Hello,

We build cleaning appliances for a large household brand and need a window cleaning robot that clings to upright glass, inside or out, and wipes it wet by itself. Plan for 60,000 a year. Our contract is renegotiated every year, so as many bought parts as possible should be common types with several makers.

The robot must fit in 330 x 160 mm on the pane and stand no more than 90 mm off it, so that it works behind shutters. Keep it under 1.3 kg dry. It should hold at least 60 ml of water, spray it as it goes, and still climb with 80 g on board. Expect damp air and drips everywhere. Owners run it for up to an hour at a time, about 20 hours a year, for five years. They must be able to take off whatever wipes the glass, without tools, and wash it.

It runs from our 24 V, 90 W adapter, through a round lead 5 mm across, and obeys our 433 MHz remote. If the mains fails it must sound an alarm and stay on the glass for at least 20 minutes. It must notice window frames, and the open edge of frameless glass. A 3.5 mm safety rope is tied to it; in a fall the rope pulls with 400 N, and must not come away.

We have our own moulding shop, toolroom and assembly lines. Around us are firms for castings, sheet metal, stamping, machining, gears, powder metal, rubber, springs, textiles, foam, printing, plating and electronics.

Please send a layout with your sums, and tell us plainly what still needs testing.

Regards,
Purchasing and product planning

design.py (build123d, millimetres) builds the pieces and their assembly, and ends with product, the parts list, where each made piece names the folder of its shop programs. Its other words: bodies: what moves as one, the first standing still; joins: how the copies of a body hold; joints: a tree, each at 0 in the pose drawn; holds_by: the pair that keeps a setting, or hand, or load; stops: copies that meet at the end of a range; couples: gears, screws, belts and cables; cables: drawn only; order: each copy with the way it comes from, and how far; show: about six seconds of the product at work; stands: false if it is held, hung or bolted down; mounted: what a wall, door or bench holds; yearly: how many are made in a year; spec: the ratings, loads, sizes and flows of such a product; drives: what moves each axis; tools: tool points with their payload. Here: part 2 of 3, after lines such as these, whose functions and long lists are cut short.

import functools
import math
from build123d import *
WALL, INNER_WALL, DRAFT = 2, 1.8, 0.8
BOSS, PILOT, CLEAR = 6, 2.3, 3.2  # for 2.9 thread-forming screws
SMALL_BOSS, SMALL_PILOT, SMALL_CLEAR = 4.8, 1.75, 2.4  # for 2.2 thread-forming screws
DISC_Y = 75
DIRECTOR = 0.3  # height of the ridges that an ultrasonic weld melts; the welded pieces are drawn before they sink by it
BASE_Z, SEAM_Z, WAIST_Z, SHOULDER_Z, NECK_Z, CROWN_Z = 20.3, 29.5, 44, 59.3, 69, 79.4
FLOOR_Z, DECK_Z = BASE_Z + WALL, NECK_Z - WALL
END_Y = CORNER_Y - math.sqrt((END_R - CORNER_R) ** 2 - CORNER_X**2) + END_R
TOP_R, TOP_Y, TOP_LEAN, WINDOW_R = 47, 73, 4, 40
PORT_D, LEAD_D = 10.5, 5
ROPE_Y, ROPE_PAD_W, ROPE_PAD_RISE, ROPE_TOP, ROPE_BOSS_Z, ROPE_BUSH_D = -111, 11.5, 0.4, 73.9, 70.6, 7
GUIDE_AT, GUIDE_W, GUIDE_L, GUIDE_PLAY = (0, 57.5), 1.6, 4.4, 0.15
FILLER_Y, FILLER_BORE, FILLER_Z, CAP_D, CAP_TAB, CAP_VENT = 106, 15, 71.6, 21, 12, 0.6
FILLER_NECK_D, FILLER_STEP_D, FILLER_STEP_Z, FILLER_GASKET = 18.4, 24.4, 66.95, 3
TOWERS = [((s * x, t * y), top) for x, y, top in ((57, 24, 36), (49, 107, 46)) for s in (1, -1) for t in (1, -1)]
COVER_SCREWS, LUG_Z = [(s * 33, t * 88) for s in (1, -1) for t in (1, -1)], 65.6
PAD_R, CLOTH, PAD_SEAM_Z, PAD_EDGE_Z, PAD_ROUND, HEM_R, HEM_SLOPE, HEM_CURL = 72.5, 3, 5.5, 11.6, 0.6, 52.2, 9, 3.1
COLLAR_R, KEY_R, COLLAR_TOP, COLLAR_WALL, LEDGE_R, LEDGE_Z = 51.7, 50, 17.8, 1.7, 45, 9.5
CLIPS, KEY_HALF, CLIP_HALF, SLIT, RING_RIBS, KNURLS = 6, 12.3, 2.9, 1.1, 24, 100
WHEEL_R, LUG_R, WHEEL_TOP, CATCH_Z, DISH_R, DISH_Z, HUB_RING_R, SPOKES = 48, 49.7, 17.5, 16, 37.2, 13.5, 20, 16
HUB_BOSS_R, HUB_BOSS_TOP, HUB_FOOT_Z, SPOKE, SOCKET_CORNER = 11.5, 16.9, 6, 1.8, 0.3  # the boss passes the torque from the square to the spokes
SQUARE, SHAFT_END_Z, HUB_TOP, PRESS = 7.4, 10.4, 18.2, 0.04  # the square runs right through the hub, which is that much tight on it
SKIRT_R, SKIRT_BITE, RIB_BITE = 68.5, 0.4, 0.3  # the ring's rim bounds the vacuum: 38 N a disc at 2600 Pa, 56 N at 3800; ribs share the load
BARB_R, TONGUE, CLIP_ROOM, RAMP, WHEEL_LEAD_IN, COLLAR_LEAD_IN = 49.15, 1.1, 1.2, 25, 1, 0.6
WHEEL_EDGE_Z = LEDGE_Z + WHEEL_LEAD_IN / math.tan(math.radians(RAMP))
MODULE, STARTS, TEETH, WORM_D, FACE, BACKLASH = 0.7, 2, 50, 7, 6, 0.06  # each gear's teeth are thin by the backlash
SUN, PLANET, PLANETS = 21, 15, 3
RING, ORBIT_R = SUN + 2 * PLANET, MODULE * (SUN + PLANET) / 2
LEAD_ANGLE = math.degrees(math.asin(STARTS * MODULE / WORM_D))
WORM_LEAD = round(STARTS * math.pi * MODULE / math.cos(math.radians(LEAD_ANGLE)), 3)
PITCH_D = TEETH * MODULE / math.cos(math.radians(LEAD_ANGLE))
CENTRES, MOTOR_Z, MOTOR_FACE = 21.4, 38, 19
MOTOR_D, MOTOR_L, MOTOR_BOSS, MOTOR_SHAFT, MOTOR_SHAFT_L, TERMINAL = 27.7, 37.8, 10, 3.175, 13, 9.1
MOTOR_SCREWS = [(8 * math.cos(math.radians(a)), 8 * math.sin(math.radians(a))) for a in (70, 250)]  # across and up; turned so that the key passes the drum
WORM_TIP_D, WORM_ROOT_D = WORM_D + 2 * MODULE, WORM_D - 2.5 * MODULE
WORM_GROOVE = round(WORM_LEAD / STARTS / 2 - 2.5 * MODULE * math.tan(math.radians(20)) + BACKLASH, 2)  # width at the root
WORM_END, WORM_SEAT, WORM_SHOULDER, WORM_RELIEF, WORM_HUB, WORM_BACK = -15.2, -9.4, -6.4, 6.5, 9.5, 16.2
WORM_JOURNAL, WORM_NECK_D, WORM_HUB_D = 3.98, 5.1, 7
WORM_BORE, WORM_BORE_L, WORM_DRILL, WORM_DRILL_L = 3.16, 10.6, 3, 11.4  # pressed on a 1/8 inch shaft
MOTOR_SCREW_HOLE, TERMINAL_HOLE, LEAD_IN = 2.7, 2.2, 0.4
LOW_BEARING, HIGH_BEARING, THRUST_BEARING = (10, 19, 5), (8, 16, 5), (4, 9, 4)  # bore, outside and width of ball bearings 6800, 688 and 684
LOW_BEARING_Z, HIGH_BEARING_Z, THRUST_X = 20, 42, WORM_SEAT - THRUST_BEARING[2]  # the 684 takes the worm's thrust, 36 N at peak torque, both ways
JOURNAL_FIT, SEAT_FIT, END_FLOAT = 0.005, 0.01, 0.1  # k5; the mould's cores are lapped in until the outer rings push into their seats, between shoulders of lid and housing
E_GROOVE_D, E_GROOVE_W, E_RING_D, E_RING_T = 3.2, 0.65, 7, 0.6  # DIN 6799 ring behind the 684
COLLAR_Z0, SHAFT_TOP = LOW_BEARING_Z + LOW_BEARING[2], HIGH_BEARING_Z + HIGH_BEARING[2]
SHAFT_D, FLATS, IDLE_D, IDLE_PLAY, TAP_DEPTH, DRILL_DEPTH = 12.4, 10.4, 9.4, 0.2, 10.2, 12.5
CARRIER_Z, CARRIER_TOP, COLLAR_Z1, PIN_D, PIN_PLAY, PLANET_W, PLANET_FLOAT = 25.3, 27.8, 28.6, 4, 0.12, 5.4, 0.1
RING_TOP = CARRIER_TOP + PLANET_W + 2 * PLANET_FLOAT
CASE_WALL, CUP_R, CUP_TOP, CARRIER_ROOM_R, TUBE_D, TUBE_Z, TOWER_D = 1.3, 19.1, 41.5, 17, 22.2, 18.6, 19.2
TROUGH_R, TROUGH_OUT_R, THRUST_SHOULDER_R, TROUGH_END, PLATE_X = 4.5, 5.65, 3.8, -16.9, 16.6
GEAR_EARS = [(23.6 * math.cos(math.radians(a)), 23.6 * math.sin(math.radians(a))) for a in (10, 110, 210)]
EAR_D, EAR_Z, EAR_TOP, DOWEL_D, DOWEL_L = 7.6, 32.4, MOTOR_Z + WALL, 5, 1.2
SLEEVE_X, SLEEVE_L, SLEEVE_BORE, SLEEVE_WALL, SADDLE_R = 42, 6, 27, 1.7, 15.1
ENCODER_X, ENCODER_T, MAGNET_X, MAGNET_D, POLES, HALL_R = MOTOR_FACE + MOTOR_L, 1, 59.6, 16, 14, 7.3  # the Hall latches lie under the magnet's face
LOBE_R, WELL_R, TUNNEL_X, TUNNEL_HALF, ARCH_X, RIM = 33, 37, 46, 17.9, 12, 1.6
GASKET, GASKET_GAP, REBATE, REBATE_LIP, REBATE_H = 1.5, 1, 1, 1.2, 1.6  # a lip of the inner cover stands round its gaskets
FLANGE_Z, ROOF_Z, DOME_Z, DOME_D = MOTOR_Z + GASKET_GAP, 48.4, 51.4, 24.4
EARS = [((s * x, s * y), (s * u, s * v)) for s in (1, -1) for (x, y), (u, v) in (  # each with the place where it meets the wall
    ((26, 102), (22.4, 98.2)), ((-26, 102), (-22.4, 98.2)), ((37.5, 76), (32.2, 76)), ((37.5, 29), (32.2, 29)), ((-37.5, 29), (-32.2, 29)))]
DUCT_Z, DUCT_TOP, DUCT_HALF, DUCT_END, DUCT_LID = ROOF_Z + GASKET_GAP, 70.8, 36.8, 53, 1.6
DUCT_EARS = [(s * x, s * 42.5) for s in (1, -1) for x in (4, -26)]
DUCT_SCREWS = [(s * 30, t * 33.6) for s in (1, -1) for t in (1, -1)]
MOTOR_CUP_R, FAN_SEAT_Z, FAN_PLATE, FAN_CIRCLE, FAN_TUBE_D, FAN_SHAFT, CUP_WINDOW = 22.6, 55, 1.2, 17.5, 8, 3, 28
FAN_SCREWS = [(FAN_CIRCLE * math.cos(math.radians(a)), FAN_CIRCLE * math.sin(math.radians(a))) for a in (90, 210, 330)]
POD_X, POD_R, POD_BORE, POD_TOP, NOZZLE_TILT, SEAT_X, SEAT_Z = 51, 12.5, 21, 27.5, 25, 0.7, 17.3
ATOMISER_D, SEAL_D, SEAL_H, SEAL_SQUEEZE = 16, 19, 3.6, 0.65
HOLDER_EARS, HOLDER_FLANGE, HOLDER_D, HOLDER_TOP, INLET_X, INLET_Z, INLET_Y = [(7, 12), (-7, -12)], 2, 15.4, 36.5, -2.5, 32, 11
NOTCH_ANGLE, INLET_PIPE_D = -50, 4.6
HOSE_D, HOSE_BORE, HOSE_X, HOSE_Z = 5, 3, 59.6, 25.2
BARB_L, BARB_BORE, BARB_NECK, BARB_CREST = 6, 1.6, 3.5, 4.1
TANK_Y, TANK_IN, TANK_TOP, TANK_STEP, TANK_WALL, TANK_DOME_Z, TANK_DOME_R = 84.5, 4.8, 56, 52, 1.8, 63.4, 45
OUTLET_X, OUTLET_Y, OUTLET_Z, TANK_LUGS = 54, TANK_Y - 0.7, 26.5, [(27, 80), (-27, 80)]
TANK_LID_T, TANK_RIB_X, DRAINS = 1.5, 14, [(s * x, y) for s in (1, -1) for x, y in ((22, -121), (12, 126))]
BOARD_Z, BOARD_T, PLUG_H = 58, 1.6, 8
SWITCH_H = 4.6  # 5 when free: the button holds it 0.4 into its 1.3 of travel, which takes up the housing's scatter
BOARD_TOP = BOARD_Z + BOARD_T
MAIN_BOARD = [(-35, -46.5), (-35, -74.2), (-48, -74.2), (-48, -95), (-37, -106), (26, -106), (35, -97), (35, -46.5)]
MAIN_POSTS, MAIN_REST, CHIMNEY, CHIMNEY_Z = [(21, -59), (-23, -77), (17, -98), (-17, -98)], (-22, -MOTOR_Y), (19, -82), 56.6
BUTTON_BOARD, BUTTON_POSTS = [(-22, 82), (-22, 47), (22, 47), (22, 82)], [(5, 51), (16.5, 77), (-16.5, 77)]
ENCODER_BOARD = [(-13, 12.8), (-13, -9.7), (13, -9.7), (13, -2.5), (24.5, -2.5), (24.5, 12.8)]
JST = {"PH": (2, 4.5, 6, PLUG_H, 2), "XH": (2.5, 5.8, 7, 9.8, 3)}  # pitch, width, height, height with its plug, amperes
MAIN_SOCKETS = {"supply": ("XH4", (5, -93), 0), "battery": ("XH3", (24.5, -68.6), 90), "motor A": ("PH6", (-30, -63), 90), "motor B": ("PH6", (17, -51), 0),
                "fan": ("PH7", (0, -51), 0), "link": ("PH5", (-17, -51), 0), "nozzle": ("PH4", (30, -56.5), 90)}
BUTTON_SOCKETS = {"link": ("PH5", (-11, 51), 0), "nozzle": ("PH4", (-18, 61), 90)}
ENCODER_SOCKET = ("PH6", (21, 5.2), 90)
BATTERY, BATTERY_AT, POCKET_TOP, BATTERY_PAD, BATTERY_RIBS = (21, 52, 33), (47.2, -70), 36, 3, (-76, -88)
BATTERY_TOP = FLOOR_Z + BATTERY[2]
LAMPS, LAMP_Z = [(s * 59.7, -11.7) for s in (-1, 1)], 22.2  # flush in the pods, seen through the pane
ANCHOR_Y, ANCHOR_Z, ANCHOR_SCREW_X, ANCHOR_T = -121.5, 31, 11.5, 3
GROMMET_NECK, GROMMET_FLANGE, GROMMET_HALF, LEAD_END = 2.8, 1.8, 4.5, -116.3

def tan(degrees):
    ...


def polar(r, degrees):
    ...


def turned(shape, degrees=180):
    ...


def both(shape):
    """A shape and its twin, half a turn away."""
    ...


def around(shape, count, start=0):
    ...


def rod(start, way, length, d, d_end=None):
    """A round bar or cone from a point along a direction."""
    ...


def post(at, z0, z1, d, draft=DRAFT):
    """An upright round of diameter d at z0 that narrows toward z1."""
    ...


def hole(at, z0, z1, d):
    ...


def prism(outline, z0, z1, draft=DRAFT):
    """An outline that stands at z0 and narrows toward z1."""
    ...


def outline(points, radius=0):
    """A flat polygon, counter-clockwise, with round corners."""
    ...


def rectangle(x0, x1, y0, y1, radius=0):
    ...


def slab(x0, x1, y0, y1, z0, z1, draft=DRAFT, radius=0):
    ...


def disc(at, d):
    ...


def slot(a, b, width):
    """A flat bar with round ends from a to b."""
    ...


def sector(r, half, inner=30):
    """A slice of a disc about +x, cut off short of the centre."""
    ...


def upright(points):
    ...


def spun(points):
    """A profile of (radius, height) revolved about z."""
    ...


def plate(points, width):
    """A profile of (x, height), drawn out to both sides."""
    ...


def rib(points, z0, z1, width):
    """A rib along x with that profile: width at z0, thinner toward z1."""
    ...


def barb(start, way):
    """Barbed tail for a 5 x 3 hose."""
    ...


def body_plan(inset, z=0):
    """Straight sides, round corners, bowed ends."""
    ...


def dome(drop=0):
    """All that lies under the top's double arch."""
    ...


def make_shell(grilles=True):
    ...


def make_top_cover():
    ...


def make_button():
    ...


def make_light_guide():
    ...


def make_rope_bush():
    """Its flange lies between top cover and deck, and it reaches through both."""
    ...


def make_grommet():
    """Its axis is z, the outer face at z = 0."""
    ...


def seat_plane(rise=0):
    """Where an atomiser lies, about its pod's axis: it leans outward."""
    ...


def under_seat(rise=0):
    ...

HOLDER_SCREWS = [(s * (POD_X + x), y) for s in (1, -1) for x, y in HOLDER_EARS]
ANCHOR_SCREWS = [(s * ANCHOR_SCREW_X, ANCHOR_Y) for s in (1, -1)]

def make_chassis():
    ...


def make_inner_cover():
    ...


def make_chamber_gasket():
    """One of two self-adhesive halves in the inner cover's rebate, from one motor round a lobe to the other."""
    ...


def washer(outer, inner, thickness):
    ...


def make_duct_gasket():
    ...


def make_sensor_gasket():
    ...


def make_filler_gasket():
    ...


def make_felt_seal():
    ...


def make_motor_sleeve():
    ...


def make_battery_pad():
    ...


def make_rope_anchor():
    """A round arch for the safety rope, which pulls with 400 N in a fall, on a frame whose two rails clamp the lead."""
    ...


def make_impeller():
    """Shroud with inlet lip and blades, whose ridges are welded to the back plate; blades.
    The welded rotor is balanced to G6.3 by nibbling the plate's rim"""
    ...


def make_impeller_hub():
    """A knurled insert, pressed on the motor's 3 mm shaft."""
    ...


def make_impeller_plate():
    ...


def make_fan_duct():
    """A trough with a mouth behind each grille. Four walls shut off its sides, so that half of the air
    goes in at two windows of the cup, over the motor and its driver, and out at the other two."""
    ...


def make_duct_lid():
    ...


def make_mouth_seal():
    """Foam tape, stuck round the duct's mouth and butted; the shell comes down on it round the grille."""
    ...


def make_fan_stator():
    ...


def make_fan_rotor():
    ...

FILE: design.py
# ================================================================ drive: the disc's axis is z, the motor lies along +x
def gear_outline(teeth, z=0, lean=0, tip=1, root=1.25, thin=BACKLASH):
    """Involute teeth at a height, the first on +x; lean: their helix angle, about the worm's height. Tip and root are in modules."""
    pitch = teeth * MODULE / math.cos(math.radians(lean)) / 2
    base, twist = pitch * math.cos(math.radians(20)), math.degrees((z - MOTOR_Z) * tan(lean) / pitch)
    involute = lambda r: math.degrees(math.sqrt((r / base) ** 2 - 1) - math.acos(base / r)) if r > base else 0
    half = lambda r: 90 / teeth - math.degrees(thin / 2 / pitch) + involute(pitch) - involute(r)
    low, high, edges = pitch - root * MODULE, pitch + tip * MODULE, []
    at = lambda k, s, r: (*polar(r, twist + k * 360 / teeth + s * half(r)), z)
    for k in range(teeth):
        for s in (-1, 1):
            edges += [Edge.make_three_point_arc(*(at(k, s, r) for r in (max(low, base), pitch, high)))]
            edges += [Edge.make_line(at(k, s, low), at(k, s, base))] if low < base else []
        edges += [Edge.make_line(at(k, -1, high), at(k, 1, high)), Edge.make_line(at(k, 1, low), at(k + 1, -1, low))]
    return Wire.combine(edges)[0]


def on_worm(x0, x1, r, r_end=None):
    return rod((x0, -CENTRES, MOTOR_Z), (1, 0, 0), x1 - x0, 2 * r, r_end and 2 * r_end)


def case_half(z, flange_z, end):
    """Drum, trough and flange of housing or lid, from the joint on the worm's axis to a height; the trough ends at x = end."""
    flange = rectangle(TROUGH_END, end, -CENTRES - TROUGH_OUT_R - 0.1, -11, 1)
    trough = on_worm(TROUGH_END, end, TROUGH_OUT_R) & slab(TROUGH_END + 0.1, end - 0.1, -40, 0, MOTOR_Z, 2 * z - MOTOR_Z)
    return post((0, 0), MOTOR_Z, z, 2 * (CUP_R + CASE_WALL)) + prism(flange, MOTOR_Z, flange_z, 0) + trough


def gear_ears(z):
    return [prism(slot(at, (0.7 * at[0], 0.7 * at[1]), EAR_D), MOTOR_Z, z) for at in GEAR_EARS]


def worm_room():
    """The worm's trough, and the seat of its bearing between two shoulders."""
    clip_room = on_worm(TROUGH_END + 1.3, WORM_SEAT + 2, THRUST_SHOULDER_R)
    return clip_room + on_worm(THRUST_X - 0.02, WORM_SEAT + 0.02, (THRUST_BEARING[1] + SEAT_FIT) / 2) + on_worm(WORM_SEAT + 1.2, PLATE_X - 0.1, TROUGH_R)


def bearing_seat(bearing, mouth, floor):
    """The seat of a ball bearing, with its lead-in."""
    r, way = (bearing[1] + SEAT_FIT) / 2, math.copysign(1, floor - mouth)
    return spun([(0, mouth), (r + LEAD_IN, mouth), (r, mouth + way * LEAD_IN), (r, floor), (0, floor)])


def motor_face():
    """What a slide takes off the motor's plate, and its pins for the pilot and the screws."""
    pin = lambda at, d: rod((MOTOR_FACE, at[0] - CENTRES, MOTOR_Z + at[1]), (-1, 0, 0), MOTOR_FACE - PLATE_X + 0.1, d)
    block = slab(MOTOR_FACE, 60, -CENTRES - 8, -CENTRES + 11, MOTOR_Z - 12, MOTOR_Z + 12, 0)
    return block, [pin((0, 0), MOTOR_BOSS + 0.1), *(pin(at, MOTOR_SCREW_HOLE) for at in MOTOR_SCREWS)]


def make_gear_housing(holes=True):
    """The ring gear is moulded in its drum; its teeth are short, so that they clear the planets' roots."""
    floor, step, (block, pins) = COLLAR_Z0 - 0.1, CARRIER_TOP - 0.2, motor_face()
    tab = (PLATE_X - 0.1, MOTOR_FACE + 0.3, -CENTRES - 7, -CENTRES + 7)
    with BuildPart() as housing:
        add([case_half(step - CASE_WALL, MOTOR_Z - CASE_WALL, MOTOR_FACE - 1), *gear_ears(EAR_Z)])
        add([post((0, 0), step, floor - 1.5, 2 * (CARRIER_ROOM_R + 1.6)), post((0, 0), floor, TUBE_Z, TUBE_D + 0.06, 0.6)])
        add([slab(*tab, MOTOR_Z, MOTOR_Z + s * 10.8) for s in (1, -1)])  # motor plate
        add([block, worm_room(), post((0, 0), MOTOR_Z, RING_TOP, 2 * CUP_R), post((0, 0), step, floor, 2 * CARRIER_ROOM_R)], mode=Mode.SUBTRACT)
        add(Solid.extrude(Face(gear_outline(RING, step, tip=1.25, root=0.75, thin=-BACKLASH)), (0, 0, RING_TOP - step)), mode=Mode.SUBTRACT)
        add([bearing_seat(LOW_BEARING, floor, LOW_BEARING_Z - END_FLOAT), hole((0, 0), TUBE_Z, floor, LOW_BEARING[1] - 2.4)], mode=Mode.SUBTRACT)
        add([post(at, MOTOR_Z, EAR_Z, CLEAR + 0.2) + hole(at, MOTOR_Z - DOWEL_L - 0.2, MOTOR_Z, DOWEL_D + 0.05) for at in GEAR_EARS], mode=Mode.SUBTRACT)
        if holes:
            add(pins, mode=Mode.SUBTRACT)
    return housing.part


def make_gear_lid():
    with BuildPart() as lid:
        add([case_half(CUP_TOP + CASE_WALL, MOTOR_Z + CASE_WALL, PLATE_X - 0.2), *gear_ears(EAR_TOP), post((0, 0), CUP_TOP, SHAFT_TOP + 1.6, TOWER_D)])
        add([post(at, MOTOR_Z, MOTOR_Z - DOWEL_L + 0.3, DOWEL_D, 0) + post(at, MOTOR_Z - DOWEL_L + 0.3, MOTOR_Z - DOWEL_L, DOWEL_D, 30) for at in GEAR_EARS])  # hollow dowels
        add([worm_room(), post((0, 0), MOTOR_Z, CUP_TOP, 2 * CUP_R), bearing_seat(HIGH_BEARING, CUP_TOP, SHAFT_TOP)], mode=Mode.SUBTRACT)
        add(hole((0, 0), CUP_TOP, SHAFT_TOP + 0.3, HIGH_BEARING[1] - 3.5), mode=Mode.SUBTRACT)  # the inner ring runs free
        add([hole(at, EAR_Z, EAR_TOP, CLEAR - 0.1) for at in GEAR_EARS], mode=Mode.SUBTRACT)
    return lid.part


def make_output_shaft():
    with BuildPart() as shaft:
        add([hole((0, 0), SHAFT_END_Z, COLLAR_Z0, LOW_BEARING[0] + JOURNAL_FIT), hole((0, 0), COLLAR_Z0, SHAFT_TOP, HIGH_BEARING[0] + JOURNAL_FIT)])
        ends = shaft.edges().filter_by(GeomType.CIRCLE).group_by(Axis.Z)
        chamfer(ends[0] + ends[-1], 0.3)
        add([hole((0, 0), COLLAR_Z0, COLLAR_Z1, SHAFT_D), hole((0, 0), COLLAR_Z1, HIGH_BEARING_Z, IDLE_D)])  # the worm wheel idles above the collar
        add(around(slab(SQUARE / 2, 7, -7, 7, SHAFT_END_Z, HUB_TOP, 0), 4), mode=Mode.SUBTRACT)
        add(both(slab(FLATS / 2, 7, -7, 7, COLLAR_Z0, CARRIER_TOP, 0)), mode=Mode.SUBTRACT)
        add([hole((0, 0), SHAFT_END_Z, SHAFT_END_Z + TAP_DEPTH, 4), hole((0, 0), SHAFT_END_Z, SHAFT_END_Z + DRILL_DEPTH, 3.3)], mode=Mode.SUBTRACT)  # M4
        add(rod((0, 0, SHAFT_END_Z + DRILL_DEPTH), (0, 0, 1), 0.96, 3.3, 0.1), mode=Mode.SUBTRACT)
    return shaft.part


PINS = [polar(ORBIT_R, k * 360 / PLANETS) for k in range(PLANETS)]


def make_planet_carrier():
    """Pressed on the shaft's flats, up to its collar."""
    with BuildPart() as carrier:
        with BuildSketch(Plane.XY.offset(CARRIER_Z)):
            RegularPolygon(ORBIT_R, PLANETS)
            offset(amount=PIN_D / 2 + 1.6)
            add(disc((0, 0), SHAFT_D - PRESS) & rectangle((PRESS - FLATS) / 2, (FLATS - PRESS) / 2, -7, 7), mode=Mode.SUBTRACT)
        extrude(amount=CARRIER_TOP - CARRIER_Z)
        add([hole(at, CARRIER_TOP, RING_TOP - 0.3, PIN_D - PIN_PLAY) for at in PINS])
        chamfer(carrier.edges().group_by(Axis.Z)[-1], 0.3)
    return carrier.part


def make_planet():
    with BuildPart() as planet:
        add(Solid.extrude(Face(gear_outline(PLANET)), (0, 0, PLANET_W)))
        Cylinder(PIN_D / 2, 3 * PLANET_W, mode=Mode.SUBTRACT)
    return planet.part


def make_worm_wheel(teeth=True):
    """It carries the sun. At the rated torque the roots of its teeth bear 18 MPa, and the sun's 16; at the peak, 27 and 24."""
    low, high, foot, nose = MOTOR_Z - FACE / 2, MOTOR_Z + FACE / 2, COLLAR_Z1 + 0.1, HIGH_BEARING_Z - 0.1
    web, above_planets = MOTOR_Z - 1.2, RING_TOP + 0.2
    with BuildPart() as wheel:
        add(Solid.make_loft([gear_outline(TEETH, z, LEAD_ANGLE) for z in (low, MOTOR_Z, high)], ruled=True) if teeth else hole((0, 0), low, high, PITCH_D + 2 * MODULE))
        add([post((0, 0), low, web, 30, 5), post((0, 0), high, 2 * MOTOR_Z - web, 30, 5)], mode=Mode.SUBTRACT)
        add([post((0, 0), web, low - 0.5, (SUN + 2) * MODULE + 0.3), post((0, 0), MOTOR_Z, nose, IDLE_D + 3.4)])  # the upper bearing's inner ring keeps it down
        add(Solid.extrude(Face(gear_outline(SUN, foot)), (0, 0, low - 0.5 - foot)))
        add(spun([(ORBIT_R - 0.8, web), (ORBIT_R - 0.6, above_planets), (ORBIT_R + 0.6, above_planets), (ORBIT_R + 0.8, web)]))  # keeps the planets on their pins
        add([post((0, 0), MOTOR_Z, z, IDLE_D + IDLE_PLAY, -0.55) for z in (foot, nose)], mode=Mode.SUBTRACT)  # it bears in the worm's plane; the planets centre the sun
        add(post((0, 0), foot, foot + LEAD_IN, IDLE_D + IDLE_PLAY + 2 * LEAD_IN, 45), mode=Mode.SUBTRACT)
    return wheel.part


def make_worm():
    """Two starts, right hand. Its axis is z, the mesh at z = 0, the motor toward +z."""
    tip, root, neck, pitch = WORM_TIP_D / 2, WORM_ROOT_D / 2, WORM_NECK_D / 2, WORM_LEAD / STARTS
    with BuildPart() as worm:
        add(spun([(0, WORM_END), (WORM_JOURNAL / 2 - 0.3, WORM_END), (WORM_JOURNAL / 2, WORM_END + 0.3), (WORM_JOURNAL / 2, WORM_SEAT), (neck, WORM_SEAT), (neck, WORM_SHOULDER),
                  (tip, WORM_SHOULDER + tip - neck), (tip, WORM_RELIEF), (neck, WORM_RELIEF), (neck, WORM_HUB), (WORM_HUB_D / 2, WORM_HUB), (WORM_HUB_D / 2, WORM_BACK), (0, WORM_BACK)]))
        add(washer(WORM_JOURNAL + 1, E_GROOVE_D, E_GROOVE_W).translate((0, 0, THRUST_X - E_GROOVE_W)), mode=Mode.SUBTRACT)
        start, flare = -4.5 * pitch, WORM_GROOVE / 2 + (tip + 0.1 - root) * tan(20)
        groove = upright([(root, start - WORM_GROOVE / 2), (tip + 0.1, start - flare), (tip + 0.1, start + flare), (root, start + WORM_GROOVE / 2)])
        turn = Solid.sweep(groove, Wire([Edge.make_helix(WORM_LEAD, WORM_LEAD, WORM_D / 2, (0, 0, start))]), is_frenet=True)
        for k in range(4):
            for thread in around(turn.translate((0, 0, k * WORM_LEAD)), STARTS):
                add(thread, mode=Mode.SUBTRACT)
        drilled = WORM_BACK - WORM_DRILL_L
        add([hole((0, 0), WORM_BACK - WORM_BORE_L, WORM_BACK, WORM_BORE), hole((0, 0), drilled, WORM_BACK, WORM_DRILL), rod((0, 0, drilled), (0, 0, -1), 0.87, WORM_DRILL, 0.1)], mode=Mode.SUBTRACT)
        add(post((0, 0), WORM_BACK, WORM_BACK - 0.5, WORM_BORE + 0.6, 45), mode=Mode.SUBTRACT)  # lead-in
    return worm.part


def make_drive_motor():
    """385 can: its face on z = 0, shaft toward +z, terminals along x."""
    with BuildPart() as motor:
        add(hole((0, 0), 0, -MOTOR_L + 5.5, MOTOR_D))
        fillet(motor.edges().group_by(Axis.Z)[-1], 0.9)
        add([hole((0, 0), -MOTOR_L + 5.5, -MOTOR_L, MOTOR_D - 1), hole((0, 0), 2, -MOTOR_L - 2.5, MOTOR_BOSS)])
        add([slab(s * TERMINAL - 0.2, s * TERMINAL + 0.2, -1, 1, -MOTOR_L, -MOTOR_L - 3.5, 0) for s in (1, -1)])
        add([hole((x, -y), 0, -3.5, 2.5) for x, y in MOTOR_SCREWS] + [hole((0, 0), 3, -MOTOR_L - 3, MOTOR_SHAFT + 0.04)], mode=Mode.SUBTRACT)
        add(hole((0, 0), -4, -MOTOR_L + 6, 19.6), mode=Mode.SUBTRACT)
    return motor.part


def make_drive_rotor():
    with BuildPart() as rotor:
        add(hole((0, 0), MOTOR_SHAFT_L, MOTOR_FACE - MAGNET_X - 2, MOTOR_SHAFT))
        chamfer(rotor.edges().filter_by(GeomType.CIRCLE), 0.2)
        add(hole((0, 0), -4.2, -MOTOR_L + 6.2, 18.8))  # armature
    return rotor.part


def make_encoder_magnet():
    return washer(MAGNET_D, MOTOR_SHAFT - 0.02, 2)


def make_bearing_inner(bore, outside, width):
    return washer(bore + 0.32 * (outside - bore), bore, width)


def make_bearing_outer(bore, outside, width):
    race = outside - 0.3 * (outside - bore)
    with BuildPart() as ring:
        add(washer(outside, race, width))
        add(washer(race + 0.4, bore + 0.32 * (outside - bore) + 0.1, width - 0.6).translate((0, 0, 0.3)))  # balls and shields
    return ring.part


def make_worm_clip():
    """Its mouth faces -y."""
    with BuildPart() as clip:
        add(washer(E_RING_D, E_GROOVE_D, E_RING_T))
        add(slab(-1.4, 1.4, -E_RING_D, 0, 0, E_RING_T, 0), mode=Mode.SUBTRACT)
    return clip.part


# ================================================================ discs
CLIP_ANGLE = 0  # with six clips, a key then faces each end of the body


def make_wheel():
    low, edge, under, half = LEDGE_Z, WHEEL_EDGE_Z, DISH_Z - INNER_WALL, 180 / CLIPS - KEY_HALF - 2.4
    ceiling, hub, socket, tread = WHEEL_TOP - INNER_WALL, SQUARE / 2 + WALL, (SQUARE - PRESS) / 2, CLOTH - RIB_BITE
    with BuildPart() as wheel:
        for z, lean in ((WHEEL_TOP, DRAFT), (low, RAMP)):  # rim, and lugs between the ring's keys; their lower edges lead the ring in
            add([post((0, 0), edge, z, 2 * WHEEL_R, lean), *around(prism(sector(LUG_R + 0.07, half), edge, z, lean), CLIPS, CLIP_ANGLE)])
        add(post((0, 0), low, ceiling, 2 * (WHEEL_R - WALL)), mode=Mode.SUBTRACT)
        add(around(prism(sector(LUG_R - WALL, half - 2.4), low, ceiling), CLIPS, CLIP_ANGLE), mode=Mode.SUBTRACT)
        add(around(slab(LUG_R - 0.9, 60, -3.5, 3.5, CATCH_Z, WHEEL_TOP, 0), CLIPS, CLIP_ANGLE), mode=Mode.SUBTRACT)  # the clips catch here
        add(post((0, 0), ceiling, under, 2 * (DISH_R + INNER_WALL), 1))
        add(post((0, 0), WHEEL_TOP, DISH_Z, 2 * DISH_R, 1), mode=Mode.SUBTRACT)  # dish for the felt seal
        add(hole((0, 0), low, WHEEL_TOP, 2 * HUB_RING_R + 1), mode=Mode.SUBTRACT)
        r, boss, foot = HUB_RING_R, HUB_BOSS_R, HUB_FOOT_Z
        add(spun([(r, under), (r + 0.15, foot), (r + 1.35, foot), (r + 1.5, under), (r + 1.5, 15), (r + 0.1, 15)]))
        add(spun([(31, under), (31.1, 7), (32.2, 7), (32.3, under)]))
        # square hub, tied by a web and ribs to a round boss
        add([slab(-hub, hub, -hub, hub, under, z, 1, 2) for z in (HUB_TOP, SHAFT_END_Z)])
        add(spun([(0, under), (boss - 1.5, under), (boss - 1.35, foot), (boss - 0.15, foot), (boss, under),
                  (boss - 0.1, HUB_BOSS_TOP), (boss - 1.4, HUB_BOSS_TOP), (boss - 1.5, DISH_Z), (0, DISH_Z)]))
        root = boss - 0.7
        add(around(rib([(5, under), (root, under), (root, HUB_BOSS_TOP), (5, HUB_TOP - 0.3)], under, HUB_TOP, 1.2), SPOKES))
        # open spokes for the air, and ribs that press the cloth on the glass
        for inner, outer, end in ((HUB_BOSS_TOP, 15, HUB_TOP), (foot, foot, tread)):
            add(around(rib([(root, under), (r + 0.7, under), (r + 0.7, outer), (root, inner)], under, end, SPOKE), SPOKES))
        fin = [(root, under), (root + 0.3, tread), (LEDGE_R - 1.6, tread), (LEDGE_R - 1, low + 0.3), (WHEEL_R - 1.4, low + 0.3), (WHEEL_R - 1.4, ceiling + 0.2), (DISH_R + 1, ceiling + 0.2), (DISH_R + 1, under)]
        add(around(rib(fin, ceiling + 0.2, tread - 0.2, 1.2 + 2 * (ceiling + 0.2 - under) * tan(0.6)), SPOKES))
        add(slab(-socket, socket, -socket, socket, SHAFT_END_Z, HUB_TOP, 0, SOCKET_CORNER), mode=Mode.SUBTRACT)
        add(slab(-socket - 0.3, socket + 0.3, -socket - 0.3, socket + 0.3, HUB_TOP, HUB_TOP - 0.6, 30), mode=Mode.SUBTRACT)
    return wheel.part


def clip_windows():
    """Room under the clips' barbs, which also thins their tongues; the wheel's rim covers the ledge inside it, and keeps the air out."""
    inner, ramp = BARB_R - 0.2, CATCH_Z + 0.75
    under_barb = plate([(40, 0), (inner + 5, 0), (inner + 5, ramp - 5), (inner, ramp), (40, ramp)], 10)
    window = slab(inner - 0.05, COLLAR_R - TONGUE + 0.12, -CLIP_HALF - 0.15, CLIP_HALF + 0.15, CLOTH - 1, COLLAR_TOP, 0.6)
    return around(window & under_barb, CLIPS, CLIP_ANGLE)


def collar_lug():
    return prism(sector(COLLAR_R + 0.1, 180 / CLIPS - KEY_HALF), LEDGE_Z - COLLAR_WALL, COLLAR_TOP)


def clip_slots():
    """A slit on each side of a clip and a slot behind it free its tongue down to the ledge."""
    back, half = COLLAR_R + CLIP_ROOM + 0.2, SLIT / 2 + 0.06
    slits = [slab(WHEEL_R, back, y - half, y + half, COLLAR_TOP, LEDGE_Z, 0.6) for y in (CLIP_HALF, -CLIP_HALF)]
    return around(slab(COLLAR_R - 1, back, -CLIP_HALF, CLIP_HALF, COLLAR_TOP, LEDGE_Z, 0.6) - collar_lug() + slits, CLIPS, CLIP_ANGLE)


def make_pad_ring():
    rim, foot, half, tread = PAD_R - CLOTH, LEDGE_Z - COLLAR_WALL, 180 / CLIPS - KEY_HALF, CLOTH - RIB_BITE
    deck = lambda r: PAD_EDGE_Z - CLOTH + 0.3 + (rim - r) * tan(HEM_SLOPE - 1)
    with BuildPart() as ring:
        add(post((0, 0), foot, COLLAR_TOP, 2 * KEY_R + 0.2))
        add(around(collar_lug(), CLIPS, CLIP_ANGLE))
        add(spun([(KEY_R - 1, deck(KEY_R - 1)), (rim - 0.9, deck(rim - 0.9)), (rim - 0.25, deck(rim) - 0.7), (rim - 0.15, CLOTH + 0.4), (SKIRT_R + 0.75, CLOTH - SKIRT_BITE),
                  (SKIRT_R - 0.75, CLOTH - SKIRT_BITE), (SKIRT_R - 0.9, deck(rim) - 1.5), (KEY_R - 1, deck(KEY_R - 1) - COLLAR_WALL)]))
        for grow, z, lean in ((0, LEDGE_Z, DRAFT), (COLLAR_LEAD_IN, COLLAR_TOP - 1.5, RAMP)):  # room for the wheel and its lugs, and its flared mouth
            add(post((0, 0), COLLAR_TOP, z, 2 * (KEY_R - COLLAR_WALL + 0.1 + grow), lean), mode=Mode.SUBTRACT)
            add(around(prism(sector(COLLAR_R - COLLAR_WALL + 0.15 + grow, half - 1.9 + math.degrees(grow / KEY_R)), COLLAR_TOP, z, lean), CLIPS, CLIP_ANGLE), mode=Mode.SUBTRACT)
        add(hole((0, 0), foot, LEDGE_Z, 2 * LEDGE_R), mode=Mode.SUBTRACT)
        # serrated rim that grips the cloth
        with BuildSketch(Plane.XY.offset(CLOTH + 0.4)):
            Polygon(*[polar(rim + 0.25 - 0.6 * (k % 2), k * 180 / KNURLS) for k in range(2 * KNURLS)], align=None)
            Circle(rim - 1, mode=Mode.SUBTRACT)
        extrude(amount=2.8)
        add(around(plate([(KEY_R - 0.4, deck(KEY_R) - 0.5), (rim - 2.5, deck(rim - 2.5) - 0.5), (rim - 3, deck(rim - 3) + 0.4), (KEY_R - 0.4, deck(KEY_R) + 0.5)], 1), RING_RIBS // 4, 30))
        for a in (0, 15, 45):
            add(around(plate([(COLLAR_R - 0.6, deck(COLLAR_R) - 0.5), (rim - 2.5, deck(rim - 2.5) - 0.5), (rim - 3, deck(rim - 3) + 0.4), (COLLAR_R - 0.6, deck(COLLAR_R) + 0.5)], 1), RING_RIBS // 4, a))
        tooth = [(LEDGE_R + 0.1, foot + 0.3), (LEDGE_R + 0.4, tread), (rim - 1, tread), (rim - 1, deck(rim) - 0.9), (KEY_R, deck(KEY_R) - 0.9), (KEY_R - 0.5, foot + 0.3)]
        add(around(rib(tooth, deck(KEY_R), tread - 0.2, 1.2), RING_RIBS, 180 / RING_RIBS))
        # clips: each bends by 0.55 with 3 N; the ring goes on with 25 N, and comes off with 30 N over ramps of 45 degrees
        crest = CATCH_Z + 0.65
        hook = [(COLLAR_R - 1, CATCH_Z - 1), (BARB_R, CATCH_Z - 1), (BARB_R, crest), (BARB_R + (COLLAR_TOP - crest) * tan(RAMP), COLLAR_TOP), (COLLAR_R - 1, COLLAR_TOP)]
        add(around(plate(hook, 2 * CLIP_HALF), CLIPS, CLIP_ANGLE))
        # a wall down to the cloth shuts each clip's window off from the vacuum, and a floor its slot
        add(around(slab(COLLAR_R - 1, COLLAR_R + CLIP_ROOM + 1.3, -CLIP_HALF - 1.6, CLIP_HALF + 1.6, LEDGE_Z + 0.8, foot, 0.6), CLIPS, CLIP_ANGLE))
        add(around(slab(BARB_R - 1.5, COLLAR_R + 0.3, -CLIP_HALF - 1.4, CLIP_HALF + 1.4, foot + 0.3, CLOTH - SKIRT_BITE, 0.6), CLIPS, CLIP_ANGLE))
        add(clip_windows() + clip_slots(), mode=Mode.SUBTRACT)
    return ring.part


def make_pad_face():
    with BuildPart() as face:
        add(hole((0, 0), 0, PAD_SEAM_Z, 2 * PAD_R))
        fillet(face.edges().group_by(Axis.Z)[0], CLOTH + PAD_ROUND)
        add(hole((0, 0), CLOTH, PAD_SEAM_Z, 2 * (PAD_R - CLOTH)), mode=Mode.SUBTRACT)
        fillet(face.edges().filter_by(GeomType.CIRCLE).filter_by_position(Axis.Z, CLOTH - 0.01, CLOTH + 0.01), PAD_ROUND)
    return face.part


def hem_section(inset, inner=HEM_R):
    """What lies under the hem's outside, or under its inside, from a radius outward."""
    r, drop = PAD_R - inset, inset / math.cos(math.radians(HEM_SLOPE))
    top = lambda x: PAD_EDGE_Z - drop + (PAD_R - x) * tan(HEM_SLOPE)
    face = outline([(inner, PAD_SEAM_Z), (r, PAD_SEAM_Z), (r, top(r)), (inner, top(inner))])
    return face.fillet_2d(CLOTH + 1 - inset, [face.vertices().sort_by_distance((r, top(r)))[0]])


def make_pad_hem():
    """The elastic band that draws the cloth over the ring."""
    edge = PAD_EDGE_Z + (PAD_R - HEM_R) * tan(HEM_SLOPE)
    with BuildPart() as hem:
        with BuildSketch(Plane.XZ) as section:
            add(hem_section(0))
            add(rectangle(HEM_R, HEM_R + CLOTH, edge - 1, edge))  # tunnel of the elastic
            add(hem_section(CLOTH, HEM_R - 1), mode=Mode.SUBTRACT)
            fillet(section.vertices().group_by(Axis.X)[0].sort_by(Axis.Y)[0], HEM_CURL)
        revolve(axis=Axis.Z)
    return hem.part


# ================================================================ spray
def tank_outline(inset):
    return Face(body_plan(TANK_IN + inset)) & rectangle(-80, 80, TANK_Y + inset, 150)


def tank_notches(inset):
    """Plans of the ways that the shell's screw posts take through the tank."""
    return [slot((x, y), (x + math.copysign(16, x), y + 12), 12.2 + 2 * inset) for (x, y), _ in TOWERS if y > TANK_Y]


def tank_form(inset):
    """The tank as a solid, stepped over the inner cover and its ears; or its room."""
    with BuildPart() as form:
        add(prism(tank_outline(inset), TANK_TOP, FLOOR_Z + inset))
        add(post((0, DISC_Y), TANK_STEP + inset, BASE_Z, 2 * (LOBE_R + REBATE + REBATE_LIP + 0.2 + inset), -DRAFT), mode=Mode.SUBTRACT)
        add([prism(slot(at, root, 9.4 + 2 * inset), BASE_Z, FLANGE_Z + 5 + inset) for at, root in EARS if at[1] > TANK_Y], mode=Mode.SUBTRACT)
        add([prism(plan, BASE_Z, TANK_TOP + 1) for plan in tank_notches(inset)], mode=Mode.SUBTRACT)
    return form.part


def outlet_pins():
    return [rod((s * OUTLET_X, TANK_Y + 3, OUTLET_Z), (0, -1, 0), BARB_L + 5, BARB_BORE - 0.1, BARB_BORE + 0.12) for s in (1, -1)]


def outlet_strips(y0, y1):
    """Upright strips from each outlet's axis to the rim."""
    return [slab(x - 3.3, x + 3.3, y0, y1, TANK_TOP, OUTLET_Z, 0.6) for x in (OUTLET_X, -OUTLET_X)]


def make_tank(bores=True):
    with BuildPart() as tank:
        add(tank_form(0))
        leaning = slab(-80, 80, OUTLET_Y, 150, OUTLET_Z, TANK_TOP, 0.6)  # the wall leans back over each tail, so that the mould can reach its barb
        add([strip & leaning for strip in outlet_strips(DISC_Y, TANK_Y + 1.3)])
        for x in (OUTLET_X, -OUTLET_X):
            add([barb((x, OUTLET_Y, OUTLET_Z), (0, -1, 0)), rod((x, OUTLET_Y, OUTLET_Z), (0, 1, 0), 2, BARB_NECK)])
        add([prism(slot(at, (at[0], TANK_Y + 3), 6.4), TANK_TOP - WALL, TANK_TOP, 0) for at in TANK_LUGS])
        add(tank_form(TANK_WALL), mode=Mode.SUBTRACT)
        add([hole(at, TANK_STEP, TANK_TOP, SMALL_CLEAR) for at in TANK_LUGS], mode=Mode.SUBTRACT)
        if bores:
            add(outlet_pins(), mode=Mode.SUBTRACT)
    return tank.part


def tank_rim(inset):
    return tank_outline(inset) - tank_notches(inset - (TANK_TOP - BASE_Z) * tan(DRAFT))

def tank_dome(inset):
    plan = disc((0, TOP_Y), 2 * (TANK_DOME_R - inset)) & rectangle(-60, 60, TANK_Y + 1.4 + inset, 150)
    return prism(plan, TANK_TOP, TANK_DOME_Z - inset, 3)


def filler_bore(grow=0):
    return post((0, FILLER_Y), FILLER_Z, TANK_TOP, FILLER_BORE + 2 * grow, -0.6)


def make_tank_lid():
    neck, base, ridge = (0, FILLER_Y), TANK_TOP + DIRECTOR, TANK_WALL / 2
    with BuildPart() as lid:
        add(prism(tank_rim(0), base, base + TANK_LID_T, 0))
        add(prism(tank_rim(ridge - DIRECTOR), base, TANK_TOP, 35) - prism(tank_rim(ridge + DIRECTOR), base, TANK_TOP, -35))  # energy director, all round the rim
        add(prism(tank_rim(TANK_WALL + 0.12) - tank_rim(TANK_WALL + 1.2), TANK_TOP - 1.2, base, 0))  # tongue that places the lid and traps the melt
        add([tank_dome(0) & slab(-60, 60, 0, 150, base, CROWN_Z, 0), post(neck, base, FILLER_STEP_Z, FILLER_STEP_D), post(neck, FILLER_STEP_Z, FILLER_Z, FILLER_NECK_D)])
        add([tank_dome(TANK_WALL), post(neck, TANK_TOP, FILLER_STEP_Z - TANK_WALL, FILLER_STEP_D - 2 * TANK_WALL), filler_bore()], mode=Mode.SUBTRACT)
    return lid.part


def make_filler_cap():
    r = FILLER_BORE / 2
    with BuildPart() as cap:
        with BuildSketch(Plane.XY.offset(FILLER_Z)):
            Circle(CAP_D / 2)
            add(slot((0, 0), (CAP_TAB, 0), 8))
        extrude(amount=6)
        add(dome().translate((0, -FILLER_Y, 0)), mode=Mode.INTERSECT)
        add(spun([(r - 1.8, FILLER_Z), (r + 0.3, FILLER_Z), (r + 0.3, FILLER_Z - 4.5), (r - 0.4, FILLER_Z - 6), (r - 1.8, FILLER_Z - 6)]))
        add([hole((0, 0), FILLER_Z, FILLER_Z + 1.7, 3), hole((0, 0), FILLER_Z, CROWN_Z, CAP_VENT)], mode=Mode.SUBTRACT)  # a pinhole lets air in and holds water back
    return cap.part


def inlet_pin():
    return rod((INLET_X, 4, INLET_Z), (0, 1, 0), INLET_Y + BARB_L, BARB_BORE - 0.15, BARB_BORE + 0.18)


def under_inlet():
    """A gap in flange and spigot, through which the mould reaches the pipe's underside."""
    half = INLET_PIPE_D / 2 + 0.5
    return slab(INLET_X - half, INLET_X + half, 0, 30, POD_TOP - 2, INLET_Z, 0.6) - hole((0, 0), 0, INLET_Z, HOLDER_D - 1.7)


def make_right_nozzle_holder(bore=True):
    """Presses the atomiser into its pod and leads the water onto it."""
    top = POD_TOP + HOLDER_FLANGE
    with BuildPart() as holder:
        with BuildSketch(Plane.XY.offset(POD_TOP)):
            Circle(POD_R - 1)
            add(slot(*HOLDER_EARS, 5.4))
            with Locations(*HOLDER_EARS):
                Circle(SMALL_CLEAR / 2, mode=Mode.SUBTRACT)
        extrude(amount=HOLDER_FLANGE)
        add(hole((0, 0), POD_TOP - 1.2, POD_TOP, POD_BORE - 0.3) - hole((0, 0), POD_TOP - 1.2, POD_TOP, POD_BORE - 2.5))  # spigot
        add(under_inlet(), mode=Mode.SUBTRACT)
        add([post((0, 0), POD_TOP, 12, HOLDER_D) - under_seat(SEAL_H - SEAL_SQUEEZE), post((0, 0), POD_TOP, HOLDER_TOP, HOLDER_D)])
        add(post((0, 0), INLET_Z, POD_TOP, HOLDER_D + 0.6) & under_inlet())  # the wall leans the other way there
        add([rod((INLET_X, 0, INLET_Z), (0, 1, 0), INLET_Y, INLET_PIPE_D), barb((INLET_X, INLET_Y, INLET_Z), (0, 1, 0))])
        add(post((0, 0), 12, HOLDER_TOP - 1.6, HOLDER_D - 3.4), mode=Mode.SUBTRACT)
        add(prism(slot(polar(9.3, NOTCH_ANGLE), polar(14, NOTCH_ANGLE), 3), POD_TOP - 2, top, 0), mode=Mode.SUBTRACT)  # notch for the atomiser's lead
        if bore:
            add(inlet_pin(), mode=Mode.SUBTRACT)
    return holder.part


def make_left_nozzle_holder(bore=True):
    with BuildPart() as holder:
        add(make_right_nozzle_holder(bore))
        mirror(about=Plane.YZ, mode=Mode.REPLACE)
    return holder.part


def make_atomiser_disc():
    """A perforated stainless plate. The water lies on it, and the piezo ring under it, on the dry side."""
    with BuildPart() as atomiser:
        add([hole((0, 0), SEAL_H / 2 - 0.35, SEAL_H / 2 + 0.35, ATOMISER_D)])
        add(hole((0, 0), 0, SEAL_H / 2 + 0.15, 7.8), mode=Mode.SUBTRACT)
    return atomiser.part


def make_atomiser_seal():
    with BuildPart() as seal:
        add(washer(SEAL_D, 8.6, SEAL_H))
        add(hole((0, 0), SEAL_H / 2 - 0.35, SEAL_H / 2 + 0.35, ATOMISER_D), mode=Mode.SUBTRACT)
    return seal.part


def hose(side, stations):
    """From the tank's outlet through stations (x, y, z), each passed along -y, to the nozzle holder."""
    inlet = side * (POD_X + INLET_X)
    points = [(side * OUTLET_X, OUTLET_Y - 0.3, OUTLET_Z), (side * OUTLET_X, OUTLET_Y - BARB_L - 0.2, OUTLET_Z), *stations, (inlet, INLET_Y + BARB_L + 0.2, INLET_Z), (inlet, INLET_Y + 0.6, INLET_Z)]
    path = Wire([Edge.make_line(a, b) if (a[0], a[2]) == (b[0], b[2]) else Edge.make_spline([Vector(a), Vector(b)], [Vector(0, -1, 0)] * 2) for a, b in zip(points, points[1:])])
    with BuildPart() as tube:
        with BuildSketch(Plane(points[0], z_dir=(0, -1, 0))):
            Circle(HOSE_D / 2)
            Circle(HOSE_BORE / 2, mode=Mode.SUBTRACT)
        sweep(path=path)
    return tube.part


def make_right_hose():
    return hose(1, [(HOSE_X, 61, HOSE_Z), (HOSE_X, 45, HOSE_Z), (POD_X + INLET_X, 25, INLET_Z)])  # round the back of the motor


def make_left_hose():
    return hose(-1, [(-POD_X - INLET_X, 34, INLET_Z)])


# ================================================================ boards and bought electrics
def board(points, radius, thickness, holes):
    with BuildPart() as bare:
        with BuildSketch():
            add(outline(points, radius))
            add([disc(at, d) for at, d in holes], mode=Mode.SUBTRACT)
        extrude(amount=thickness)
    return bare.part


def make_main_board():
    return board(MAIN_BOARD, 2, BOARD_T, [(at, SMALL_CLEAR) for at in MAIN_POSTS])


def make_button_board():
    return board(BUTTON_BOARD, 2, BOARD_T, [(at, SMALL_CLEAR) for at in BUTTON_POSTS])


def make_encoder_board():
    return board(ENCODER_BOARD, 3, ENCODER_T, [((0, 0), MOTOR_BOSS + 0.3), ((TERMINAL, 0), TERMINAL_HOLE), ((-TERMINAL, 0), TERMINAL_HOLE)])


def make_socket(kind):
    """JST header with its keyway; the plug comes along z."""
    pitch, width, height, *_ = JST[kind[:2]]
    half, side = (int(kind[2]) + 1) * pitch / 2 - 0.05, width / 2
    with BuildPart() as socket:
        add(slab(-half, half, -side, side, 0, height, 0))
        add([slab(-half + 0.5, half - 0.5, 0.5 - side, side - 0.5, 1.6, height, 0), slab(-0.6, 0.6, 1, side, 2.5, height, 0)], mode=Mode.SUBTRACT)
    return socket.part


def make_plug(kind):
    (pitch, width, height, top, _), poles = JST[kind[:2]], int(kind[2])
    half, side, head = (poles + 1) * pitch / 2 - 0.1, width / 2, height + 0.2
    with BuildPart() as plug:
        add([slab(-half + 0.44, half - 0.44, 0.49 - side, side - 0.49, 1.6, head, 0), slab(-half, half, -side, side, head, top, 0), slab(-0.5, 0.5, 1, side, 2.8, head, 0)])
        add([hole((pitch * (k - (poles - 1) / 2), 0), top - 1, top, 1.4) for k in range(poles)], mode=Mode.SUBTRACT)
    return plug.part


def make_switch_body():
    with BuildPart() as body:
        add(slab(-3, 3, -3, 3, 0, 3.5, 0))
        add(slab(-3.4, 3.4, -0.7, 0.7, 0, 0.8, 0))  # J-bent terminals
        add(hole((0, 0), 1.2, 3.5, 3.7), mode=Mode.SUBTRACT)
    return body.part


def make_switch_plunger():
    with BuildPart() as plunger:
        add(hole((0, 0), 1.2, SWITCH_H, 3.5))
        chamfer(plunger.edges().group_by(Axis.Z)[-1], 0.15)
    return plunger.part


def make_battery():
    with BuildPart() as pack:
        Box(*BATTERY, align=(Align.CENTER, Align.CENTER, Align.MIN))
        fillet(pack.edges(), 1)
    return pack.part


def make_lamp():
    with BuildPart() as lamp:
        add([hole((0, 0), 0, 1, 3.8), hole((0, 0), 1, 5.16, 3)])
        fillet(lamp.edges().group_by(Axis.Z)[-1], 1.4)
        add([slab(x - 0.25, x + 0.25, -0.25, 0.25, -4, 0, 0) for x in (1.25, -1.25)])
    return lamp.part


def make_supply_lead():
    """The lead's sheath, from its clamp to the grommet's face; its 6 m outside are left off"""
    with BuildPart() as lead:
        Cylinder(LEAD_D / 2, END_Y + LEAD_END - 0.3, align=(Align.CENTER, Align.CENTER, Align.MAX))
    return lead.part


def make_screw(d, length, head_d, head_h, point=0.8):
    with BuildPart() as screw:
        tip = 0.1 * d if point > 0.5 else d / 2 - point * d
        add(spun([(0, -length), (tip, -length), (d / 2, -length + point * d), (d / 2, 0), (head_d / 2, 0), (head_d / 2, 0.55 * head_h), (0.33 * head_d, head_h), (0, head_h)]))
        add([turned(slab(-0.42 * d, 0.42 * d, -0.1 * d, 0.1 * d, 0.4 * head_h, head_h, 0), a) for a in (0, 90)], mode=Mode.SUBTRACT)  # cross recess
    return screw.part


def make_motor_screw():
    with BuildPart() as screw:
        add([hole((0, 0), -5, 0, 2.5), hole((0, 0), 0, 2.5, 4.5)])
        with BuildSketch(Plane.XY.offset(2.5)):
            RegularPolygon(1, 6, major_radius=False)
        extrude(amount=-1.3, mode=Mode.SUBTRACT)
    return screw.part


# ================================================================ places
DRIVES = [Rot(0, 0, 180) * Pos(0, DISC_Y, 0), Pos(0, DISC_Y, 0)]  # A at the lead end, B at the tank
FLIP = Rot(180, 0, 0)
on_motor_axis = lambda x: Plane((x, -CENTRES, MOTOR_Z), x_dir=(0, 1, 0), z_dir=(1, 0, 0)).location
MOTOR_PLACE = on_motor_axis(MOTOR_FACE) * FLIP
PODS = [Pos(POD_X, 0, 0), Rot(0, 0, 180) * Pos(POD_X, 0, 0)]
PORT_PLACE = Plane((0, -END_Y + 0.1, SEAM_Z), x_dir=(1, 0, 0), z_dir=(0, -1, 0)).location
# every socket: kind and place; the main board's first, then the button board's, then the encoders'
LYING = Pos(0, 0, JST["XH"][1] / 2) * Rot(90, 0, 0)
SOCKETS = [(kind, Pos(*at, BOARD_TOP) * Rot(0, 0, angle) * (LYING if "XH" in kind else Location())) for kind, at, angle in [*MAIN_SOCKETS.values(), *BUTTON_SOCKETS.values()]]
SOCKETS += [(ENCODER_SOCKET[0], drive * on_motor_axis(ENCODER_X) * Pos(*ENCODER_SOCKET[1], 0) * Rot(0, 0, ENCODER_SOCKET[2]) * FLIP) for drive in DRIVES]
SCREWS = {  # 2.9 x 9.5
    "inner cover": [Pos(*at, FLANGE_Z + WALL) for at, _ in EARS], "duct": [Pos(*at, DUCT_Z + INNER_WALL) for at in DUCT_EARS],
    "anchor": [Pos(*at, ANCHOR_Z + ANCHOR_T) for at in ANCHOR_SCREWS], "shell": [Pos(*at, top - WALL) * FLIP for at, top in TOWERS]}
SMALL_SCREWS = {  # 2.2 x 6.5
    "holders": [Pos(*at, POD_TOP + HOLDER_FLANGE) for at in HOLDER_SCREWS], "fan": [Pos(*at, FAN_SEAT_Z + FAN_PLATE) for at in FAN_SCREWS],
    "duct lid": [Pos(*at, DUCT_TOP + DUCT_LID) for at in DUCT_SCREWS], "tank": [Pos(*at, TANK_TOP) for at in TANK_LUGS],
    "boards": [Pos(*at, BOARD_TOP) for at in MAIN_POSTS + BUTTON_POSTS], "top cover": [Pos(*at, LUG_Z) * FLIP for at in COVER_SCREWS]}

if __name__ == "__main__":
    copies = lambda piece, places: [place * piece for place in places]
    per_drive = lambda piece, *places: [drive * place * piece for drive in DRIVES for place in places or [Location()]]
    connectors = lambda make, kind: copies(make(kind), [place for other, place in SOCKETS if other == kind])
    assembly = Compound(children=[
        Location() * make_chassis(),  # Chassis-1
        Location() * make_shell(),  # Shell-1
        Location() * make_top_cover(),  # Top cover-1
        Pos(0, TOP_Y, 0) * make_button(),  # Button-1
        Pos(*GUIDE_AT, 0) * make_light_guide(),  # Light guide-1
        Pos(0, ROPE_Y, 0) * make_rope_bush(),  # Rope bush-1
        PORT_PLACE * make_grommet(),  # Grommet-1
        PORT_PLACE * Pos(0, 0, -0.2) * make_supply_lead(),  # Supply lead-1
        Pos(0, ANCHOR_Y, ANCHOR_Z) * make_rope_anchor(),  # Rope anchor-1
        Location() * make_inner_cover(),  # Inner cover-1
        *copies(make_chamber_gasket(), [Location(), Rot(0, 0, 180)]),  # Chamber gasket
        Pos(0, 0, DUCT_Z - GASKET) * make_duct_gasket(),  # Duct gasket-1
        Pos(*CHIMNEY, CHIMNEY_Z) * make_sensor_gasket(),  # Sensor gasket-1
        Location() * make_fan_duct(),  # Fan duct-1
        Location() * make_duct_lid(),  # Duct lid-1
        *copies(make_mouth_seal(), [Location(), Rot(0, 0, 180)]),  # Mouth seal
        Location() * make_fan_stator(),  # Fan stator-1
        Location() * make_fan_rotor(),  # Fan rotor-1
        Location() * make_impeller(),  # Impeller-1
        Location() * make_impeller_plate(),  # Impeller plate-1
        Location() * make_impeller_hub(),  # Impeller hub-1
        *per_drive(make_gear_housing()),  # Gear housing
        *per_drive(make_gear_lid()),  # Gear lid
        *per_drive(make_output_shaft()),  # Output shaft
        *per_drive(make_planet_carrier()),  # Planet carrier
        *per_drive(make_planet(), *[Pos(*at, CARRIER_TOP + PLANET_FLOAT) * Rot(0, 0, k * 360 / PLANETS) for k, at in enumerate(PINS)]),  # Planet
        *per_drive(make_worm_wheel()),  # Worm wheel
        *per_drive(make_worm(), on_motor_axis(0)),  # Worm
        *per_drive(make_bearing_inner(*THRUST_BEARING), on_motor_axis(THRUST_X)),  # Worm bearing inner ring
        *per_drive(make_bearing_outer(*THRUST_BEARING), on_motor_axis(THRUST_X)),  # Worm bearing outer ring
        *per_drive(make_worm_clip(), on_motor_axis(THRUST_X - E_RING_T)),  # Worm clip
        *per_drive(make_bearing_inner(*LOW_BEARING), Pos(0, 0, LOW_BEARING_Z)),  # Lower bearing inner ring
        *per_drive(make_bearing_outer(*LOW_BEARING), Pos(0, 0, LOW_BEARING_Z)),  # Lower bearing outer ring
        *per_drive(make_bearing_inner(*HIGH_BEARING), Pos(0, 0, HIGH_BEARING_Z)),  # Upper bearing inner ring
        *per_drive(make_bearing_outer(*HIGH_BEARING), Pos(0, 0, HIGH_BEARING_Z)),  # Upper bearing outer ring
        *per_drive(make_drive_motor(), MOTOR_PLACE),  # Drive motor
        *per_drive(make_drive_rotor(), MOTOR_PLACE),  # Drive rotor
        *per_drive(make_motor_screw(), *[on_motor_axis(PLATE_X) * Pos(*at, 0) * FLIP for at in MOTOR_SCREWS]),  # Motor screw
        *per_drive(make_motor_sleeve(), on_motor_axis(SLEEVE_X)),  # Motor sleeve
        *per_drive(make_encoder_board(), on_motor_axis(ENCODER_X)),  # Encoder board
        *per_drive(make_encoder_magnet(), on_motor_axis(MAGNET_X)),  # Encoder magnet
        *per_drive(make_screw(2.9, 16, 5.5, 2.4), *[Pos(*at, EAR_TOP) for at in GEAR_EARS]),  # Gearbox screw
        *per_drive(make_wheel()),  # Wheel
        *per_drive(make_felt_seal(), Pos(0, 0, DISH_Z)),  # Felt seal
        *per_drive(washer(12, 4.3, 1), Pos(0, 0, SHAFT_END_Z - 1)),  # Wheel washer
        *per_drive(make_screw(4, 10, 8, 3.1, 0.12), Pos(0, 0, SHAFT_END_Z - 1) * FLIP),  # Wheel screw
        *per_drive(make_pad_ring()),  # Pad ring
        *per_drive(make_pad_face()),  # Pad face
        *per_drive(make_pad_hem()),  # Pad hem
        Location() * make_tank(),  # Tank-1
        Location() * make_tank_lid(),  # Tank lid-1
        Pos(0, FILLER_Y, FILLER_STEP_Z) * make_filler_gasket(),  # Filler gasket-1
        Pos(0, FILLER_Y, 0) * make_filler_cap(),  # Filler cap-1
        Pos(POD_X, 0, 0) * make_right_nozzle_holder(),  # Right nozzle holder-1
        Pos(-POD_X, 0, 0) * make_left_nozzle_holder(),  # Left nozzle holder-1
        *copies(make_atomiser_disc(), [pod * seat_plane().location for pod in PODS]),  # Atomiser disc
        *copies(make_atomiser_seal(), [pod * seat_plane().location for pod in PODS]),  # Atomiser seal
        Location() * make_right_hose(),  # Right hose-1
        Location() * make_left_hose(),  # Left hose-1
        Pos(*BATTERY_AT, FLOOR_Z) * make_battery(),  # Battery-1
        Pos(BATTERY_AT[0], sum(BATTERY_RIBS) / 2, BATTERY_TOP) * make_battery_pad(),  # Battery pad-1
        Pos(0, 0, BOARD_Z) * make_main_board(),  # Main board-1
        Pos(0, 0, BOARD_Z) * make_button_board(),  # Button board-1
        Pos(0, TOP_Y, BOARD_TOP) * make_switch_body(),  # Switch body-1
        Pos(0, TOP_Y, BOARD_TOP) * make_switch_plunger(),  # Switch plunger-1
        Pos(*LAMPS[0], LAMP_Z + 1) * FLIP * make_lamp(),  # Warning lamp-1
        Pos(*LAMPS[1], LAMP_Z + 1) * FLIP * make_lamp(),  # Running lamp-1
        *connectors(make_socket, "PH4"),  # Socket PH4
        *connectors(make_socket, "PH5"),  # Socket PH5
        *connectors(make_socket, "PH6"),  # Socket PH6
        *connectors(make_socket, "PH7"),  # Socket PH7
        *connectors(make_socket, "XH3"),  # Socket XH3
        *connectors(make_socket, "XH4"),  # Socket XH4
        *connectors(make_plug, "PH4"),  # Plug PH4
        *connectors(make_plug, "PH5"),  # Plug PH5
        *connectors(make_plug, "PH6"),  # Plug PH6
        *connectors(make_plug, "PH7"),  # Plug PH7
        *connectors(make_plug, "XH3"),  # Plug XH3
        *connectors(make_plug, "XH4"),  # Plug XH4
        *copies(make_screw(2.9, 9.5, 5.5, 2.4), sum(SCREWS.values(), [])),  # Screw
        *copies(make_screw(2.2, 6.5, 4.2, 1.8), sum(SMALL_SCREWS.values(), [])),  # Small screw
    ])


# ================================================================ product
def made(name, material, finish, **more):
    return {name: {"folder": name.lower().replace(" ", "_"), "material": material, "finish": finish, **more}}


def bought(name, sold_as, material, finish, grams, **more):
    return {name: {"bought": sold_as, "material": material, "finish": finish, "grams": grams, **more}}


WHITE, GREY, PALE, DARK = "white plastic", "#77787a plastic", "#d4d4d2 plastic", "#48494b plastic"
DRIVE_MOTOR = "brushed DC motor RS-385, closed can, with 3.175 mm double shaft, 24 V, 8700 rpm, 25 mN m at 1 A, stall 83 mN m"
FAN_MOTOR = "brushless fan motor with built-in speed controller, winding and driver lacquered against damp, 12 to 24 V, 45 W input, 26000 rpm, 12 mN m"
ATOMISER = "piezo mesh atomiser 16 mm, 113 kHz, 1.5 W, in its silicone ring"
SWITCH = "soft tactile switch 6 x 6 x 5, surface mount, 1.3 mm travel, 3.5 N"
PIECES = {
    **made("Chassis", "PC-ABS", GREY), **made("Shell", "ABS", WHITE), **made("Top cover", "ABS", WHITE), **made("Button", "ABS", WHITE),
    **made("Light guide", "PC", "clear"), **made("Rope bush", "ABS", PALE), **made("Grommet", "TPE", "#8c8d8f plastic"),
    **made("Rope anchor", "zinc", "zinc"), **made("Inner cover", "ABS", PALE),
    **made("Chamber gasket", "foam", "black foam"), **made("Duct gasket", "foam", "black foam"), **made("Sensor gasket", "foam", "black foam"),
    **made("Battery pad", "foam", "black foam"), **made("Filler gasket", "foam", "black foam"), **made("Felt seal", "felt", "dark grey felt"),
    **made("Fan duct", "PC-ABS", PALE), **made("Duct lid", "PC-ABS", PALE), **made("Impeller", "PA6-GF30", PALE), **made("Impeller plate", "PA6-GF30", PALE),
    **made("Impeller hub", "brass C360", "brass"), **made("Gear housing", "PA6-GF30", DARK), **made("Gear lid", "PA6-GF30", DARK), **made("Worm", "brass C360", "brass"),
    **made("Worm wheel", "acetal (POM)", WHITE), **made("Planet", "sintered bronze", "bronze"), **made("Planet carrier", "sintered steel", "steel"),
    **made("Output shaft", "stainless steel 303", "stainless steel"), **made("Motor sleeve", "silicone", PALE),
    **made("Wheel", "PC-ABS", DARK), **made("Pad ring", "ABS", DARK), **made("Pad face", "fabric", "#6b6b6d fabric"), **made("Pad hem", "fabric", "#6b6b6d fabric"),
    **made("Tank", "ABS", "clear"), **made("Tank lid", "ABS", "clear"), **made("Filler cap", "silicone", WHITE),
